**Background**

Makers of oil-filled distribution transformers need a plug-in bushing to bring each medium-voltage phase through the earthed tank cover. Outside, a fitter pushes a screened rubber cable elbow onto it with the power off. Inside, it carries the winding lead in hot oil.

**Goals**

- 24 kV system, 250 A, 50 Hz; 6.3 kA for one second.
- Withstand 55 kV for one minute and 125 kV impulse; partial discharge at most 10 pC at 21 kV to earth.
- At most 6 W lost at 250 A.
- The elbow can point in any of six directions, 60° apart.
- An M5 earth connection can be reached from any side.
- Worn plug contacts can be renewed without opening the tank.
- Works cost at most 40 euros, at 10,000 a year.

**Constraints**

- Elbow, EN 50180 interface A: cone 31 mm at the tip and 32.5 mm at the foot, 48 mm long to a 48.5 mm collar, all ±0.2 mm. Its 7.9 mm pin enters 32 mm.
- The elbow's bail hooks 3 mm wire into two opposite points on a 90 mm circle and pulls with 500 N in all.
- Tank, DIN 42538 type A clamp: 74 mm hole, gasket 108 x 76 x 4 mm, four M10 studs on a 123 mm circle.
- Winding lug: 10.5 mm hole for M10, palm up to 4 mm thick, tightened to 5 Nm; it must stay tight.
- At most 155 mm below the sealing face; at least 100 mm of creepage in oil from terminal to cover.
- Mass under 1.5 kg.
- Outdoors, from -25 °C, with mineral oil at up to 100 °C.

We make electrical components, with presses, lathes, milling, resin and rubber moulding, assembly and a high-voltage test bay. Regular suppliers cover castings, forgings, ceramics, plastics, springs, plating, wire forms and fasteners.

**Design reasoning**

Heights are from the free end of the terminal stud. The sealing face is at 138 mm and the plug tip at 224 mm.

**What the duty asks**

1. **Voltage.** The phase stands at 24/√3 = 13.9 kV to earth. The dangerous place is the tank hole, where an earthed edge surrounds the live conductor.
2. **Current.** 250 A is steady heat; 6.3 kA for a second is a test of the smallest copper section and of the plug contact.
3. **Force.** The bail puts 250 N on each of two points. The nut's 5 Nm gives about 5/(0.2 x 0.010) = 2.5 kN in an M10 stud.

**Insulating the conductor through the hole**

4. **Cast epoxy, filled with silica.** Porcelain shrinks in firing, so the cone would need grinding to hold ±0.2 mm, and its metal parts would have to be cemented in. Epoxy takes the cone from a polished mould and seals round the metal as it sets. Its glass transition must lie over 110 °C, which leaves little above the 100 °C oil.

5. **A buried earth screen.** Without one, the field crowds at the edge of the tank hole. Conducting paint on the resin would be cheaper, but its thin edge would lie exposed in the oil. I bury a 42 mm brass cylinder, 0.4 mm thick, from 117 to 172 mm. It starts below the cover and ends in the collar, where the elbow's jacket takes over.
   - Resin from rod to screen: 20.6 - 9 = 11.6 mm.
   - Field at the rod: 13.9/(9 x ln(20.6/9)) = 1.9 kV/mm.

6. **A lattice, with rounded ends.** Resin could shrink away from a plain sleeve and leave a gap that discharges. 240 holes of 4.5 mm open 53% of the wall, so resin joins through it and the thin webs follow the shrinkage. A 2 mm wire hoop inside each end hides the cut edge from the rod and leaves 9.5 mm of resin.

7. **Shank length.** The shank is 107 mm long and tapers from 55 to 31 mm. The path over its end, side and the ledge of the step is 6.5 + 107.7 + 8.8 mm, about 120 mm after the rounded corners. An 85 mm shank would fall just short of 100 mm.

**One conductor from lug to plug**

8. **Copper, 18 mm.** From shoulder to socket floor the rod has about 174 x 1.75e-5/254 = 12 microohms, or 0.75 W, when cold and loses about 1 W at 100 °C. Brass has nearly four times the cold resistance and would add some 2 W to a budget of 5 W, which breaks the 6 W limit.
   - A 14 mm bar leaves only 1 mm of wall round the 12 mm seat at the socket's mouth.
   - A 22 mm bar swaps about 25 cm³ of resin for copper. That adds 0.18 kg to 1.35 kg, which is too heavy.
   - At 18 mm the smallest ring of copper in the current's path, at a groove round the socket, is π(8.2² - 5²) = 133 mm², or 1.9 A/mm².

9. **Stud and socket in one piece.** Turning both ends on one bar avoids a brazed joint and its cost. The lug lies on the rod's shoulder, 1 mm clear of the resin, so the stud only clamps. Three round grooves at each end key the resin, and a 12 mm knurl takes the nut's torque.

**A contact that can wear out and be changed**

10. **A separate spring band.** Fingers slit in the rod could not spread, because resin grips the outside. A beryllium copper band in a 10 H7 socket has two rows of 12 leaves, so each carries 250/24 = 10.4 A. The crests close to about 7.7 mm and the 7.9 mm pin spreads them. I estimate 9.5 N a leaf, to be tested.

11. **Bores take the cable's side load.** The pin runs in 8 H7 bores above and below the band, so it can move only 0.05 mm off centre. The most loaded leaf is then estimated at 710 MPa, against a yield of 750 MPa. A margin of 5% on an estimate doesn't show that it holds.

12. **A pressed mouth ring** of silvered brass flares to 14 mm for the pin, forms the upper bore and shuts the band in with 1.2 mm of end play. Drawing it frees the band from outside the tank.

**Holding the elbow and earthing the metal**

13. **One stainless stamping for all six tabs.** Six loose tabs would each need placing in the mould and earthing. One ring, buried under 5.25 mm of resin in the flange, carries six tabs up and three ears down. A tab has (10 - 4) x 1.5 = 9 mm² beside its eye, so 250 N gives 28 MPa. Its buried arm presses on about 100 mm² of resin, at a mean of 2.5 MPa.

14. **Three earth inserts.** Hexagon brass inserts with M5 threads sit 120° apart in the rim, pressed into the ears. A 2 mm wire joins each to the screen. They reach 55.3 mm from the axis; the studs begin at 56.5 mm.

**Fitting the tank**

15. The step is 73.5 mm across for the 74 mm hole and centres the gasket. The flange is 110 mm across and 28 mm thick, with room for the ring above and the inserts at mid-height. Its lower edge is rounded by only 0.5 mm: the upper edge's 3 mm would leave the sealing face flat only to 103 mm and the gasket's outer 2.5 mm unpressed.

**Making 10,000 a year**

- **Body:** pressure gelation in a hot steel mould. Open vacuum casting ties up each mould for hours and would need many moulds. The mould parts round the rim at mid-flange, so every face drafts away from there.
- **Rod and mouth ring:** turned, with mating bores reamed in one set-up. The ring is silvered all over, the rod at both ends; its barrel is blasted and primed.
- **Earth inserts:** sawn from hexagon bar, then turned and tapped.
- **Band, screen, bail ring:** stamped from strip, with bend radii no smaller than the strip's thickness. The band's seam stays open and the screen's is butted.
- **Hoops and links:** bent brass wire.
- **Bought:** two brass M10 nuts, DIN 934, and a 20 x 10.2 x 1.25 mm conical spring washer. The washer follows any bedding of the lug and the second nut locks the first.

**Order of assembly**

1. Solder the hoops into the screen.
2. Press the inserts into the bail ring; push the links into the inserts.
3. Slide the screen between the links' legs, solder, wash and check continuity.
4. Preheat rod and cage, set them in the mould, cast and post-cure.
5. Slide in the band and press in the mouth ring.
6. Test for leaks, withstand and partial discharge.
7. Fit washer and nuts.

**Check against the brief**

| Target | Verdict |
|---|---|
| 250 A | Rod 1.9 A/mm² at most; temperature rise to be tested |
| 6.3 kA, 1 s | To be tested; the contact leaves decide it |
| 55 kV, 125 kV, 10 pC | To be tested |
| Loss up to 6 W | To be tested; budget 5 W |
| Six elbow directions | Met: six tabs, three opposite pairs |
| Bail 500 N | To be tested: 28 MPa beside the eye is low, but bending in the arm and the resin's hold are not worked out, and must be before release |
| M5 earth from any side | Met, never over 60° away, if the bushing is turned so that no insert faces a clamp stud |
| Contacts renewable | Met in layout; drawing force to be tested |
| Elbow interface | Met at nominal size; cone to be ring-gauged. The collar's 48.5 mm needs its own ±0.2 mm, as the general tolerance allows ±0.8 mm |
| Pin enters 32 mm | Met: bore 37.8 mm deep |
| Tank interface | Fit met at nominal size only: 0.25 mm round the step, 1.2 mm from inserts to studs. At ±0.8 mm the step could reach 74.3 mm, so it needs a closer tolerance that keeps it under 74 mm. Sealing to be tested; the flange is flat to 108 mm, the gasket's full width |
| Lug 4 mm, 5 Nm | Met: 4 + 1.35 + 16 = 21.35 mm on a 22 mm stud; staying tight to be tested |
| Depth up to 155 mm | Met: 138 mm |
| Creepage 100 mm | Met: about 120 mm |
| Under 1.5 kg | Met: 1.35 kg |
| Outdoors, -25 to 100 °C | To be tested, with sun and rain on the bare flange |
| 40 euros | Not costed; the one-piece rod, single bail stamping and moulded cone serve it |

I accept one weak spot: a cracked body means replacing the whole bushing with the oil lowered. Another stays open: with the tightest crests a leaf may just yield. The crests must open a little or the leaves grow longer, with stress and grip reworked over the crests' tolerance.

One I do not accept: the cone insulates only under an elbow, so the bushing must never be live bare. The fitting instructions must therefore require a screened, earthed dead-end cap for interface A on every bushing that stands without its elbow while the transformer can be energised, from either winding. It goes on with the power off, and its earth lead goes to an M5 insert. Like the elbow, the cap is a cable accessory and no part of the bushing.

design.py (build123d, millimetres) builds the pieces and their assembly, and ends with product, the parts list, where each made piece names the folder of its shop programs. Its other words: bodies: what moves as one, the first standing still; joins: how the copies of a body hold; joints: a tree, each at 0 in the pose drawn; after: joints that move first; flexible: thin and springy; stops: copies that meet at the end of a range; order: each copy with the way it comes from, and how far; show: about six seconds of the product at work; stands: false if it is held, hung or bolted down; mounted: what a wall, door or bench holds; comes_out: pulls right out; part_of: the larger machine; in_place: wound, tied or threaded where it sits; carries: the load of its use; yearly: how many are made in a year; spec: the ratings, loads, sizes and flows of such a product; tools: tool points with their payload; tolerances: datums, sizes and fits that matter, by piece.

FILE: design.py
"""Cast epoxy plug-in transformer bushing, 24 kV 250 A."""
from math import cos, radians, sin, sqrt, tan

from build123d import *


# Heights above the end of the stud
LENGTH = 224
SHANK_Z, STEP_Z, SEAT_Z, FLANGE_Z, TIP_Z = 23, 130, 138, 166, 223
PARTING_Z = (SEAT_Z + FLANGE_Z) / 2

# Body
CONE_TIP_D, CONE_FOOT_D, CONE_L, COLLAR_D = 31, 32.5, 48, 48.5  # EN 50180 interface A
COLLAR_Z = LENGTH - CONE_L  # the interface's 48 include the metal lip
FLANGE_D = 110  # for the DIN 42538 A clamp, four M10 studs on 123
STEP_D = 73.5  # centres the gasket and enters the 74 tank hole
SHANK_ROOT_D, SHANK_END_D = 55, 31
COLLAR_DRAFT, RIM_DRAFT, STEP_DRAFT = 0.5, 1, 3
EDGE_R, SMALL_R, FOOT_R = 3, 2, 0.5
SEAM = 0.2  # the mould's parting line round the rim

# Mouth ring: it guides the pin and shuts the contact band in
LIP_D, LIP_H, LIP_R, MOUTH_D = 22, 0.8, 0.5, 14  # the lip seats on the rod, clear of the resin
MOUTH_L, BORE_D = 5, 8  # reamed bores guide the 7.9 pin of interface A on both sides of the band
PRESS_D, PRESS_TIGHT, FUNNEL_D, LEAD_IN = 12, 0.03, 14.8, 0.3

# Rod: one piece of copper from stud to socket, silvered at both ends, blasted and primed where the resin lies
ROD_D, ROD_L = 18, LENGTH - LIP_H
STUD_D, STUD_PITCH, STUD_L, STUD_CHAMFER = 10, 1.5, 22, 1  # M10
PAD_R = 0.5  # the winding's lug lies on the rod's shoulder, so the stud only clamps
RELIEF_D, RELIEF_R, RELIEF_Z = 8, 1, 20  # round-bottomed; the plain land above it centres lug or washer
KEYS, KEY_IN, KEY_PITCH, KEY_R, KEY_DEPTH = 3, 8, 6, 2, 0.8  # ring grooves at both ends of the bond key and seal
KNURL_Z, KNURL_L = 48, 12  # takes the terminal's torque; knurled on the lathe and drawn plain
SOCKET_D, SOCKET_L, BORE_L = 10, 27, 37  # the band's reamed seat, and the guide for the pin's end below it
PRESS_L, SINK_D = MOUTH_L - LIP_H + 0.2, FUNNEL_D + 0.4  # the mouth ring's seat
TAP_CHAMFER, DRILL_POINT = 0.2, 140

# Contact band of high-conductivity spring strip: a row of leaves on each side of a spine
BAND_T, BAND_R, SPINE_H = 0.3, 0.6, 1.6
LEAVES, LEAF_W, CREST_D = 12, 1.9, 7.65  # the 7.9 pin spreads the 24 plated crests, each with 9.5 N
LEAF_ROOT, RAMP_L, TAIL_L, SKID_L = 0.5, 4, 4.5, 1  # each leaf bears on the socket by the spine and by its skid
CORNER_AT = SOCKET_D / 2 - BAND_R - BAND_T
FACET_AT = CORNER_AT * cos(radians(180 / LEAVES)) + BAND_R + BAND_T
FACET_W = 2 * CORNER_AT * sin(radians(180 / LEAVES))
SKID_AT = sqrt(SOCKET_D ** 2 - LEAF_W ** 2) / 2
CREST_Z = SPINE_H / 2 + LEAF_ROOT + RAMP_L
BAND_H = 2 * (CREST_Z + TAIL_L + SKID_L)
LEAF_LINE = [(outside - BAND_T / 2, z) for outside, z in (
    (FACET_AT, SPINE_H / 2), (FACET_AT, CREST_Z - RAMP_L), (CREST_D / 2 + BAND_T, CREST_Z), (SKID_AT, CREST_Z + TAIL_L), (SKID_AT, BAND_H / 2))]

# Earth screen with its hoops and links, which carry its charging current only
SCREEN_D, SCREEN_T, SCREEN_H, SCREEN_Z = 42, 0.4, 55, 117  # from below the tank cover up into the collar
MESH_D, MESH_COLUMNS, MESH_ROWS, MESH_PITCH = 4.5, 24, 10, 5.3  # over half open: its thin webs follow the shrinking resin
WIRE_D, LINK_R, LINK_LEG = 2, 3, 15
SOLDER_GAP, SOLDER_W = 0.05, 0.8  # solder fills these rooms in the resin and is no piece
WIRE_OFF = WIRE_D / 2 + SOLDER_GAP  # from a wire's middle to the face that it is soldered on
HOOP_R, HOOP_IN = SCREEN_D / 2 - SCREEN_T - WIRE_OFF, 0.5  # a hoop sits in each end and hides the cut edge from the rod
HOOP_ZS = (SCREEN_Z + HOOP_IN, SCREEN_Z + SCREEN_H - HOOP_IN)
LINK_AT = SCREEN_D / 2 + WIRE_OFF

# Earth inserts
INSERTS, INSERT_ANGLE = 3, -60
INSERT_AF, INSERT_AT = 8, FLANGE_D / 2 + 0.3
INSERT_L, NECK_D, NECK_W, NECK_Z = 18, 6, 2.5, 3  # the neck anchors it in the resin
SPIGOT_D, SPIGOT_L = 5.1, 3  # pressed into the bail ring; knurled on the lathe and drawn plain
EARTH_D, EARTH_PITCH, EARTH_L, EARTH_DRILL_L = 5, 0.8, 8, 11  # M5 for the earth lead
LINK_HOLE_D, LINK_IN = 2.1, 5
LINK_REACH = INSERT_AT - INSERT_L - SPIGOT_L + LINK_IN - LINK_AT
HEX_CHAMFER, HEX_LAND = 30, 0.05  # the chamfer begins just outside the flats

# Bail ring: one stamping with six tabs bent up for the elbow's bail, and three ears bent down that carry the inserts
TABS, TAB_ANGLE, TAB_CIRCLE = 6, -90, 90
TAB_W, TAB_T, TAB_H, TAB_CORNER = 10, 1.5, 10, 1
EYE_D, EYE_Z = 4, 4.5
RING_AF, RING_BORE, RING_DEPTH, TAB_R = 65, 54, 6, 1.5  # buried in the flange
EAR_HOLE_D, EAR_END = 5, 5.5
EAR_AT, EAR_DROP = INSERT_AT - INSERT_L - TAB_T / 2, FLANGE_Z - RING_DEPTH - PARTING_Z

# Terminal: the lug (palm to 4.5 thick) goes under a conical washer, a nut and a lock nut, DIN 934 M10
NUT_AF, NUT_H = 17, 8
WASHER_D, WASHER_BORE, WASHER_T, WASHER_H = 20, 10.2, 1.25, 1.35  # 1.75 high when free, so it presses with 2.6 kN; under the shank
WASHER_Z = STUD_L - WASHER_H
NUT_OFF, LOCK_OFF = 15 * 360, 17 * 360  # they free the stud for the lug of the winding lead

SPOKES = [INSERT_ANGLE + k * 360 / INSERTS for k in range(INSERTS)]
ARMS = [  # of the bail ring: direction, radius, height of the end, hole, height of the hole
    *[(TAB_ANGLE + k * 360 / TABS, TAB_CIRCLE / 2, RING_DEPTH + TAB_H, EYE_D, RING_DEPTH + EYE_Z) for k in range(TABS)],
    *[(a, EAR_AT, -EAR_DROP - EAR_END, EAR_HOLE_D, -EAR_DROP) for a in SPOKES]]
SCREEN_PLACE = Pos(0, 0, SCREEN_Z) * Rot(0, 0, INSERT_ANGLE + 180 / INSERTS)  # its seam lies between two links
HOOP_PLACES = [Pos(0, 0, z) * Rot(0, 0, INSERT_ANGLE) for z in HOOP_ZS]  # they bridge the seam
RING_PLACE = Pos(0, 0, FLANGE_Z - RING_DEPTH)
LINK_PLACES = [Rot(0, 0, a) * Pos(LINK_AT, 0, PARTING_Z) for a in SPOKES]
INSERT_PLACES = [Rot(0, 0, a) * Pos(INSERT_AT - INSERT_L, 0, PARTING_Z) * Plane.YZ.location for a in SPOKES]


def slope(degrees):
    return tan(radians(degrees))


def turned(*outline):
    """A solid about Z, from corners (radius, height) or (radius, height, edge radius)."""
    with BuildPart() as solid:
        with BuildSketch(Plane.XZ) as half:
            with BuildLine():
                Polyline([corner[:2] for corner in outline], close=True)
            make_face()
            for r, z, edge in (corner for corner in outline if len(corner) == 3):
                fillet(half.vertices().sort_by_distance((r, z, 0))[0], edge)
        revolve(axis=Axis.Z)
    return solid.part


def drilled(d, mouth, floor):
    """The room that a drill leaves along Z, with its point."""
    point = d / 2 / slope(DRILL_POINT / 2)
    return turned((0, mouth), (d / 2, mouth), (d / 2, floor), (0, floor + point if floor > mouth else floor - point))


def circles(part, d):
    """Its round edges of that diameter, from the lowest up."""
    return part.edges().filter_by(GeomType.CIRCLE).filter_by(lambda edge: abs(2 * edge.radius - d) < 0.01).sort_by(Axis.Z)


def hexagon(across, length):
    """A length of hexagon bar, its corners chamfered at both ends."""
    r, rise = across / 2, across / 4 * slope(HEX_CHAMFER)
    with BuildPart() as bar:
        with BuildSketch():
            RegularPolygon(r, 6, major_radius=False)
        extrude(amount=length)
        face, rim = r + HEX_LAND, 1.5 * r + HEX_LAND
        add(turned((0, 0), (face, 0), (rim, rise), (rim, length - rise), (face, length), (0, length)), mode=Mode.INTERSECT)
    return bar.part


def bent_strip(middle, radius, thickness, width):
    """Strip along a middle line in XZ, bent to that inside radius."""
    with BuildPart() as strip:
        with BuildLine(Plane.XZ) as path:
            FilletPolyline(middle, radius=radius + thickness / 2)
        with BuildSketch(Plane((middle[0][0], 0, middle[0][1]))):
            Rectangle(thickness, width)
        sweep(path=path.wire())
    return strip.part


def rod_outside():
    stud, bar = STUD_D / 2, ROD_D / 2
    keys = [KEY_IN + k * KEY_PITCH for k in range(KEYS)]
    with BuildPart() as rod:
        add(turned((0, 0), (stud - STUD_CHAMFER, 0), (stud, STUD_CHAMFER), (stud, STUD_L), (bar, STUD_L, PAD_R), (bar, ROD_L), (0, ROD_L)))
        with Locations((0, 0, RELIEF_Z)):
            Torus(RELIEF_D / 2 + RELIEF_R, RELIEF_R, mode=Mode.SUBTRACT)
        with Locations([(0, 0, z) for key in keys for z in (STUD_L + key, ROD_L - key)]):
            Torus(bar - KEY_DEPTH + KEY_R, KEY_R, mode=Mode.SUBTRACT)
        fillet(circles(rod, ROD_D)[1:-1], KEY_R)  # no sharp edge stands in the field
    return rod.part


def make_rod():
    with BuildPart() as rod:
        add(rod_outside())
        add(drilled(BORE_D, ROD_L, ROD_L - BORE_L), mode=Mode.SUBTRACT)
        add(drilled(SOCKET_D, ROD_L, ROD_L - SOCKET_L), mode=Mode.SUBTRACT)
        with Locations((0, 0, ROD_L)):
            CounterSinkHole(PRESS_D / 2, SINK_D / 2, PRESS_L, 90)
        chamfer(circles(rod, SOCKET_D)[-1], LEAD_IN)
    return rod.part


def make_mouth_ring():
    spigot, funnel = (PRESS_D + PRESS_TIGHT) / 2, FUNNEL_D / 2
    with BuildPart() as ring:
        add(turned((0, -MOUTH_L), (spigot - LEAD_IN, -MOUTH_L), (spigot, LEAD_IN - MOUTH_L), (spigot, spigot - funnel - LIP_H),
                   (funnel, -LIP_H), (LIP_D / 2, -LIP_H), (LIP_D / 2, 0, LIP_R), (0, 0)))
        CounterSinkHole(BORE_D / 2, MOUTH_D / 2, counter_sink_angle=90)
    return ring.part


def make_contact_band():
    leaf = bent_strip(LEAF_LINE, BAND_R, BAND_T, LEAF_W)
    with BuildPart() as band:
        with BuildSketch() as spine:
            RegularPolygon(FACET_AT, LEAVES, major_radius=False, rotation=180 / LEAVES)
            fillet(spine.vertices(), BAND_R + BAND_T)
            offset(amount=-BAND_T, mode=Mode.SUBTRACT)
            with PolarLocations(SOCKET_D / 2, 1, 180 / LEAVES):  # one corner is the open seam
                Rectangle(SOCKET_D / 2, 2 * (BAND_R + BAND_T) * sin(radians(180 / LEAVES)), mode=Mode.SUBTRACT)
        extrude(amount=SPINE_H / 2, both=True)
        with PolarLocations(0, LEAVES):
            add([leaf, Rot(180, 0, 0) * leaf])
    return band.part


def make_earth_screen():
    with BuildPart() as screen:
        with BuildSketch():
            Circle(SCREEN_D / 2)
            Circle(SCREEN_D / 2 - SCREEN_T, mode=Mode.SUBTRACT)
        extrude(amount=SCREEN_H)
        with PolarLocations(SCREEN_D / 2, MESH_COLUMNS, 180 / MESH_COLUMNS):
            with Locations(Pos(0, 0, SCREEN_H / 2) * Plane.YZ.location):
                with GridLocations(0, MESH_PITCH, 1, MESH_ROWS):  # the resin bonds through the holes
                    Cylinder(MESH_D / 2, MESH_D, mode=Mode.SUBTRACT)
    return screen.part


def make_screen_hoop():
    with BuildPart() as hoop:
        Torus(HOOP_R, WIRE_D / 2)
    return hoop.part


def make_screen_link():
    with BuildPart() as link:
        with BuildLine(Plane.XZ) as path:
            FilletPolyline((0, -LINK_LEG), (0, 0), (LINK_REACH, 0), radius=LINK_R)
        with BuildSketch(Plane.XY.offset(-LINK_LEG)):
            Circle(WIRE_D / 2)
        sweep(path=path.wire())
    return link.part


def insert_outside():
    with BuildPart() as insert:
        add(hexagon(INSERT_AF, INSERT_L))
        with BuildSketch(Plane.XY.offset(NECK_Z)):
            Circle(INSERT_AF)
            Circle(NECK_D / 2, mode=Mode.SUBTRACT)
        extrude(amount=NECK_W, mode=Mode.SUBTRACT)
        Cylinder(SPIGOT_D / 2, SPIGOT_L, align=(Align.CENTER, Align.CENTER, Align.MAX))
        chamfer(insert.edges().sort_by(Axis.Z)[0], LEAD_IN)
    return insert.part


def make_earth_insert():
    with BuildPart() as insert:
        add(insert_outside())
        add(drilled(EARTH_D - EARTH_PITCH, INSERT_L, INSERT_L - EARTH_DRILL_L), mode=Mode.SUBTRACT)
        with Locations((0, 0, INSERT_L)):
            CounterSinkHole(EARTH_D / 2, EARTH_D / 2 + TAP_CHAMFER, EARTH_L, 90)
        add(drilled(LINK_HOLE_D, -SPIGOT_L, LINK_IN - SPIGOT_L), mode=Mode.SUBTRACT)
    return insert.part


def pierced_arm(at, end, hole_d, hole_z):
    with BuildPart() as arm:
        add(bent_strip([(at, end), (at, 0), (RING_AF / 2, 0)], TAB_R, TAB_T, TAB_W))
        fillet(arm.edges().filter_by(Axis.X).sort_by_distance((at, 0, end))[:2], TAB_CORNER)
        with Locations(Plane.YZ.offset(at) * Pos(0, hole_z)):
            Hole(hole_d / 2)
    return arm.part


def make_bail_ring():
    with BuildPart() as ring:
        with BuildSketch():
            RegularPolygon(RING_AF / 2, 2 * TABS, major_radius=False, rotation=90 / TABS)
        extrude(amount=TAB_T / 2, both=True)
        add([Rot(0, 0, a) * pierced_arm(*sizes) for a, *sizes in ARMS])
        fillet(ring.edges().filter_by(Axis.Z).filter_by_position(Axis.Z, -TAB_T / 2, TAB_T / 2), TAB_CORNER)
        Hole(RING_BORE / 2)
    return ring.part


def screen_cage():
    """All earthed metal as it is joined, with its fillets of solder."""
    metal = [([SCREEN_PLACE], make_earth_screen), (LINK_PLACES, make_screen_link), (INSERT_PLACES, insert_outside), ([RING_PLACE], make_bail_ring)]
    solder = WIRE_OFF + SCREEN_T / 2
    with BuildPart() as cage:
        for places, make in metal:
            add([place * make() for place in places])
        with BuildSketch(Plane.XZ):  # hoops in the screen
            with Locations([(HOOP_R, z) for z in HOOP_ZS]):
                Circle(WIRE_D / 2)
                Rectangle(solder, SOLDER_W, align=(Align.MIN, Align.CENTER))
        revolve(axis=Axis.Z)
        with Locations([place * Pos(0, 0, -LINK_LEG) for place in LINK_PLACES]):  # links on the screen
            Box(solder, SOLDER_W, LINK_LEG - LINK_R, align=(Align.MAX, Align.CENTER, Align.MIN))
    return cage.part


def cast_in():
    """What stands in the mould. The mould's pin and screws keep the bores free of resin."""
    return {"rod": rod_outside(), "cage": screen_cage()}


def make_body():
    rim = FLANGE_D / 2 - SEAM
    rim_edge = rim - (FLANGE_Z - PARTING_Z) * slope(RIM_DRAFT)
    with BuildPart() as body:
        add(turned(
            (0, SHANK_Z),
            (SHANK_END_D / 2, SHANK_Z, EDGE_R),
            (SHANK_ROOT_D / 2, STEP_Z, SMALL_R),
            (STEP_D / 2 - (SEAT_Z - STEP_Z) * slope(STEP_DRAFT), STEP_Z, SMALL_R),
            (STEP_D / 2, SEAT_Z, FOOT_R),
            (rim_edge, SEAT_Z, FOOT_R),  # flat under the whole 108 gasket
            (rim, PARTING_Z - SEAM),
            (FLANGE_D / 2, PARTING_Z),
            (rim, PARTING_Z + SEAM),
            (rim_edge, FLANGE_Z, EDGE_R),
            (COLLAR_D / 2 + (COLLAR_Z - FLANGE_Z) * slope(COLLAR_DRAFT), FLANGE_Z, FOOT_R),
            (COLLAR_D / 2, COLLAR_Z, SMALL_R),
            (CONE_FOOT_D / 2, COLLAR_Z, FOOT_R),
            (CONE_TIP_D / 2, TIP_Z, EDGE_R),
            (0, TIP_Z),
        ))
        add(list(cast_in().values()), mode=Mode.SUBTRACT)
    return body.part


def make_washer():
    return turned((WASHER_BORE / 2, 0), (WASHER_D / 2, WASHER_H - WASHER_T), (WASHER_D / 2, WASHER_H), (WASHER_BORE / 2, WASHER_T))


def make_nut():
    with BuildPart() as nut:
        add(hexagon(NUT_AF, NUT_H))
        Hole(STUD_D / 2)
    return nut.part


if __name__ == "__main__":
    hoop, link, insert, nut = make_screen_hoop(), make_screen_link(), make_earth_insert(), make_nut()
    assembly = Compound(children=[
        Location() * make_body(),  # Body-1
        Location() * make_rod(),  # Rod-1
        Pos(0, 0, LENGTH - MOUTH_L - BAND_H / 2) * make_contact_band(),  # Contact band-1
        Pos(0, 0, LENGTH) * make_mouth_ring(),  # Mouth ring-1
        SCREEN_PLACE * make_earth_screen(),  # Earth screen-1
        *[place * hoop for place in HOOP_PLACES],  # Screen hoop
        *[place * link for place in LINK_PLACES],  # Screen link
        *[place * insert for place in INSERT_PLACES],  # Earth insert
        RING_PLACE * make_bail_ring(),  # Bail ring-1
        Pos(0, 0, WASHER_Z) * make_washer(),  # Washer-1
        Pos(0, 0, WASHER_Z - NUT_H) * nut,  # Nut-1
        Pos(0, 0, WASHER_Z - 2 * NUT_H) * nut,  # Nut-2
    ])


def copies(name, count):
    return [f"{name}-{k + 1}" for k in range(count)]


def thread(male, d, pitch, start, end):
    return {"male": male, "d": d, "pitch": pitch, "from": [0, 0, start], "to": [0, 0, end]}


def outward(degrees):
    return [cos(radians(degrees)), sin(radians(degrees)), 0]


hoops, links, inserts = copies("Screen hoop", 2), copies("Screen link", INSERTS), copies("Earth insert", INSERTS)

product = {
    "name": "Epoxy plug-in transformer bushing, 24 kV 250 A",
    "yearly": 10000,
    "pieces": {
        "Body": {"folder": "body", "material": "cast epoxy", "finish": "#9c6054 plastic"},  # silica-filled, glass transition over 110 C
        "Rod": {"folder": "rod", "material": "copper ETP", "finish": "silver", "threads": [thread(True, STUD_D, STUD_PITCH, 0, RELIEF_Z - RELIEF_R)]},
        "Mouth ring": {"folder": "mouth_ring", "material": "brass C360", "finish": "silver"},
        "Contact band": {"folder": "contact_band", "material": "beryllium copper", "finish": "silver", "flexible": True},  # mill-hardened CuNi2Be, yield 750 MPa
        "Earth screen": {"folder": "earth_screen", "material": "brass C260", "finish": "brass"},
        "Screen hoop": {"folder": "screen_hoop", "material": "brass C260", "finish": "brass"},
        "Screen link": {"folder": "screen_link", "material": "brass C260", "finish": "brass"},
        "Earth insert": {"folder": "earth_insert", "material": "brass C360", "finish": "brass",
                         "threads": [thread(False, EARTH_D, EARTH_PITCH, INSERT_L - EARTH_L, INSERT_L)]},
        "Bail ring": {"folder": "bail_ring", "material": "stainless steel 304", "finish": "stainless steel"},  # not magnetic
        "Washer": {"bought": "conical spring washer 20 x 10.2 x 1.25", "material": "spring steel", "finish": "blackened steel", "grams": 2},
        "Nut": {"bought": "hexagon nut DIN 934 M10", "material": "brass", "finish": "brass", "grams": 12,
                "threads": [thread(False, STUD_D, STUD_PITCH, 0, NUT_H)]},
    },
    "bodies": {"bushing": ["Body-1"], "lug nut": ["Nut-1", "Washer-1"], "lock nut": ["Nut-2"]},
    "joins": [
        *[[boss, "Bail ring-1", "press"] for boss in inserts],
        *[[wire, "Earth screen-1", "solder"] for wire in hoops + links],  # tin-silver, in a jig; the flux is washed off
        *[[wire, boss, "solder"] for wire, boss in zip(links, inserts)],
        *[["Body-1", metal, "overmould"] for metal in ["Rod-1", "Earth screen-1", "Bail ring-1", *hoops, *links, *inserts]],
        ["Mouth ring-1", "Rod-1", "press"],
    ],
    "joints": [
        {"name": "lock", "type": "screw", "on": "bushing", "moves": "lock nut", "at": [0, 0, 0], "axis": [0, 0, -1],
         "pitch": STUD_PITCH, "range": [0, LOCK_OFF], "comes_out": True},
        {"name": "terminal", "type": "screw", "on": "bushing", "moves": "lug nut", "at": [0, 0, 0], "axis": [0, 0, -1],
         "pitch": STUD_PITCH, "range": [0, NUT_OFF], "comes_out": True, "after": {"lock": LOCK_OFF}},
    ],
    "stops": [{"joint": "lock", "at": 0, "between": ["Nut-2", "Nut-1"]},
              {"joint": "terminal", "at": 0, "between": ["Washer-1", "Rod-1"]}],  # as delivered; in use the lug lies between these two
    "order": [
        {"group": "screen", "steps": [
            {"put": ["Earth screen-1"]},
            {"put": ["Screen hoop-1"], "from": [0, 0, -1], "travel": 10},
            {"put": ["Screen hoop-2"], "from": [0, 0, 1], "travel": 10},
        ]},
        {"group": "cage", "steps": [
            {"put": ["Bail ring-1"]},
            *[{"put": [name], "from": outward(a), "travel": 15} for name, a in zip(inserts, SPOKES)],
            *[{"put": [name], "from": outward(a + 180), "travel": 15} for name, a in zip(links, SPOKES)],
            {"put": ["@screen"], "from": [0, 0, 1], "travel": 70},  # the links' legs centre it
        ]},
        {"put": ["Rod-1"]},
        {"put": ["@cage"], "from": [0, 0, 1], "travel": 120},
        {"put": ["Body-1"], "in_place": "poured"},  # fed under pressure into a hot mould that holds rod and cage
        {"put": ["Contact band-1"], "from": [0, 0, 1], "travel": 40},
        {"put": ["Mouth ring-1"], "from": [0, 0, 1], "travel": 10},
        *[{"put": [name], "from": [0, 0, -1], "travel": 30} for name in ("Washer-1", "Nut-1", "Nut-2")],
    ],
    "show": [{"move": {joint: to}, "seconds": 1.5} for joint, to in (("lock", LOCK_OFF), ("terminal", NUT_OFF), ("terminal", 0), ("lock", 0))],
    "carries": [{"on": ["Bail ring-1"], "newtons": 500, "way": [0, 0, 1]}],  # the pull of the elbow's bail on two tabs
    "tolerances": {
        "Body": {"general": "ISO 2768-cL", "features": [  # the collar stops the elbow; the cone is ring-gauged to +-0.15, Ra 0.8 from the polished mould
            {"at": [(COLLAR_D + CONE_FOOT_D) / 4, 0, COLLAR_Z], "place": 0.2}]},
        "Rod": {"general": "ISO 2768-mK", "features": [
            {"at": [SOCKET_D / 2, 0, ROD_L - SOCKET_L / 2], "size": "H7", "ra": 0.8},
            {"at": [BORE_D / 2, 0, ROD_L - (SOCKET_L + BORE_L) / 2], "size": "H7"},
            {"at": [PRESS_D / 2, 0, ROD_L - PRESS_L + 1], "size": "H7"}]},
        "Mouth ring": {"general": "ISO 2768-mK", "features": [
            {"at": [(PRESS_D + PRESS_TIGHT) / 2, 0, 1 - MOUTH_L], "size": "js6"},
            {"at": [BORE_D / 2, 0, 1 - MOUTH_L], "size": "H7"}]},
    },
    "stands": False,
    "mounted": ["Body-1"],  # on the tank's gasket, under its clamp ring
    "part_of": "oil-filled distribution transformer",
    "spec": {
        "size": [FLANGE_D, FLANGE_D, LENGTH],
        "mates": [["Body-1", "cone A"], ["Body-1", "bushing 24/250"], ["Rod-1", "stud M10", [0, 0, STUD_L], [0, 0, -1]],
                  *[[name, "M5"] for name in inserts]],
        "swap": {"pull": [0, 0, 1], "grip": "Body-1", "release": "terminal", "live": False, "tools": True},  # the elbow, earth lead and clamp ring come off too
        "volts": 24000, "amps": 250, "hz": 50, "ka": 6.3, "bil_kv": 125, "watts_lost": 5, "cooling": "ONAN", "grams": 1350,
        "loads": [{"joint": "terminal", "newton_metres": 5}],
        "use": "outdoor", "celsius": [-25, 100],
    },
}
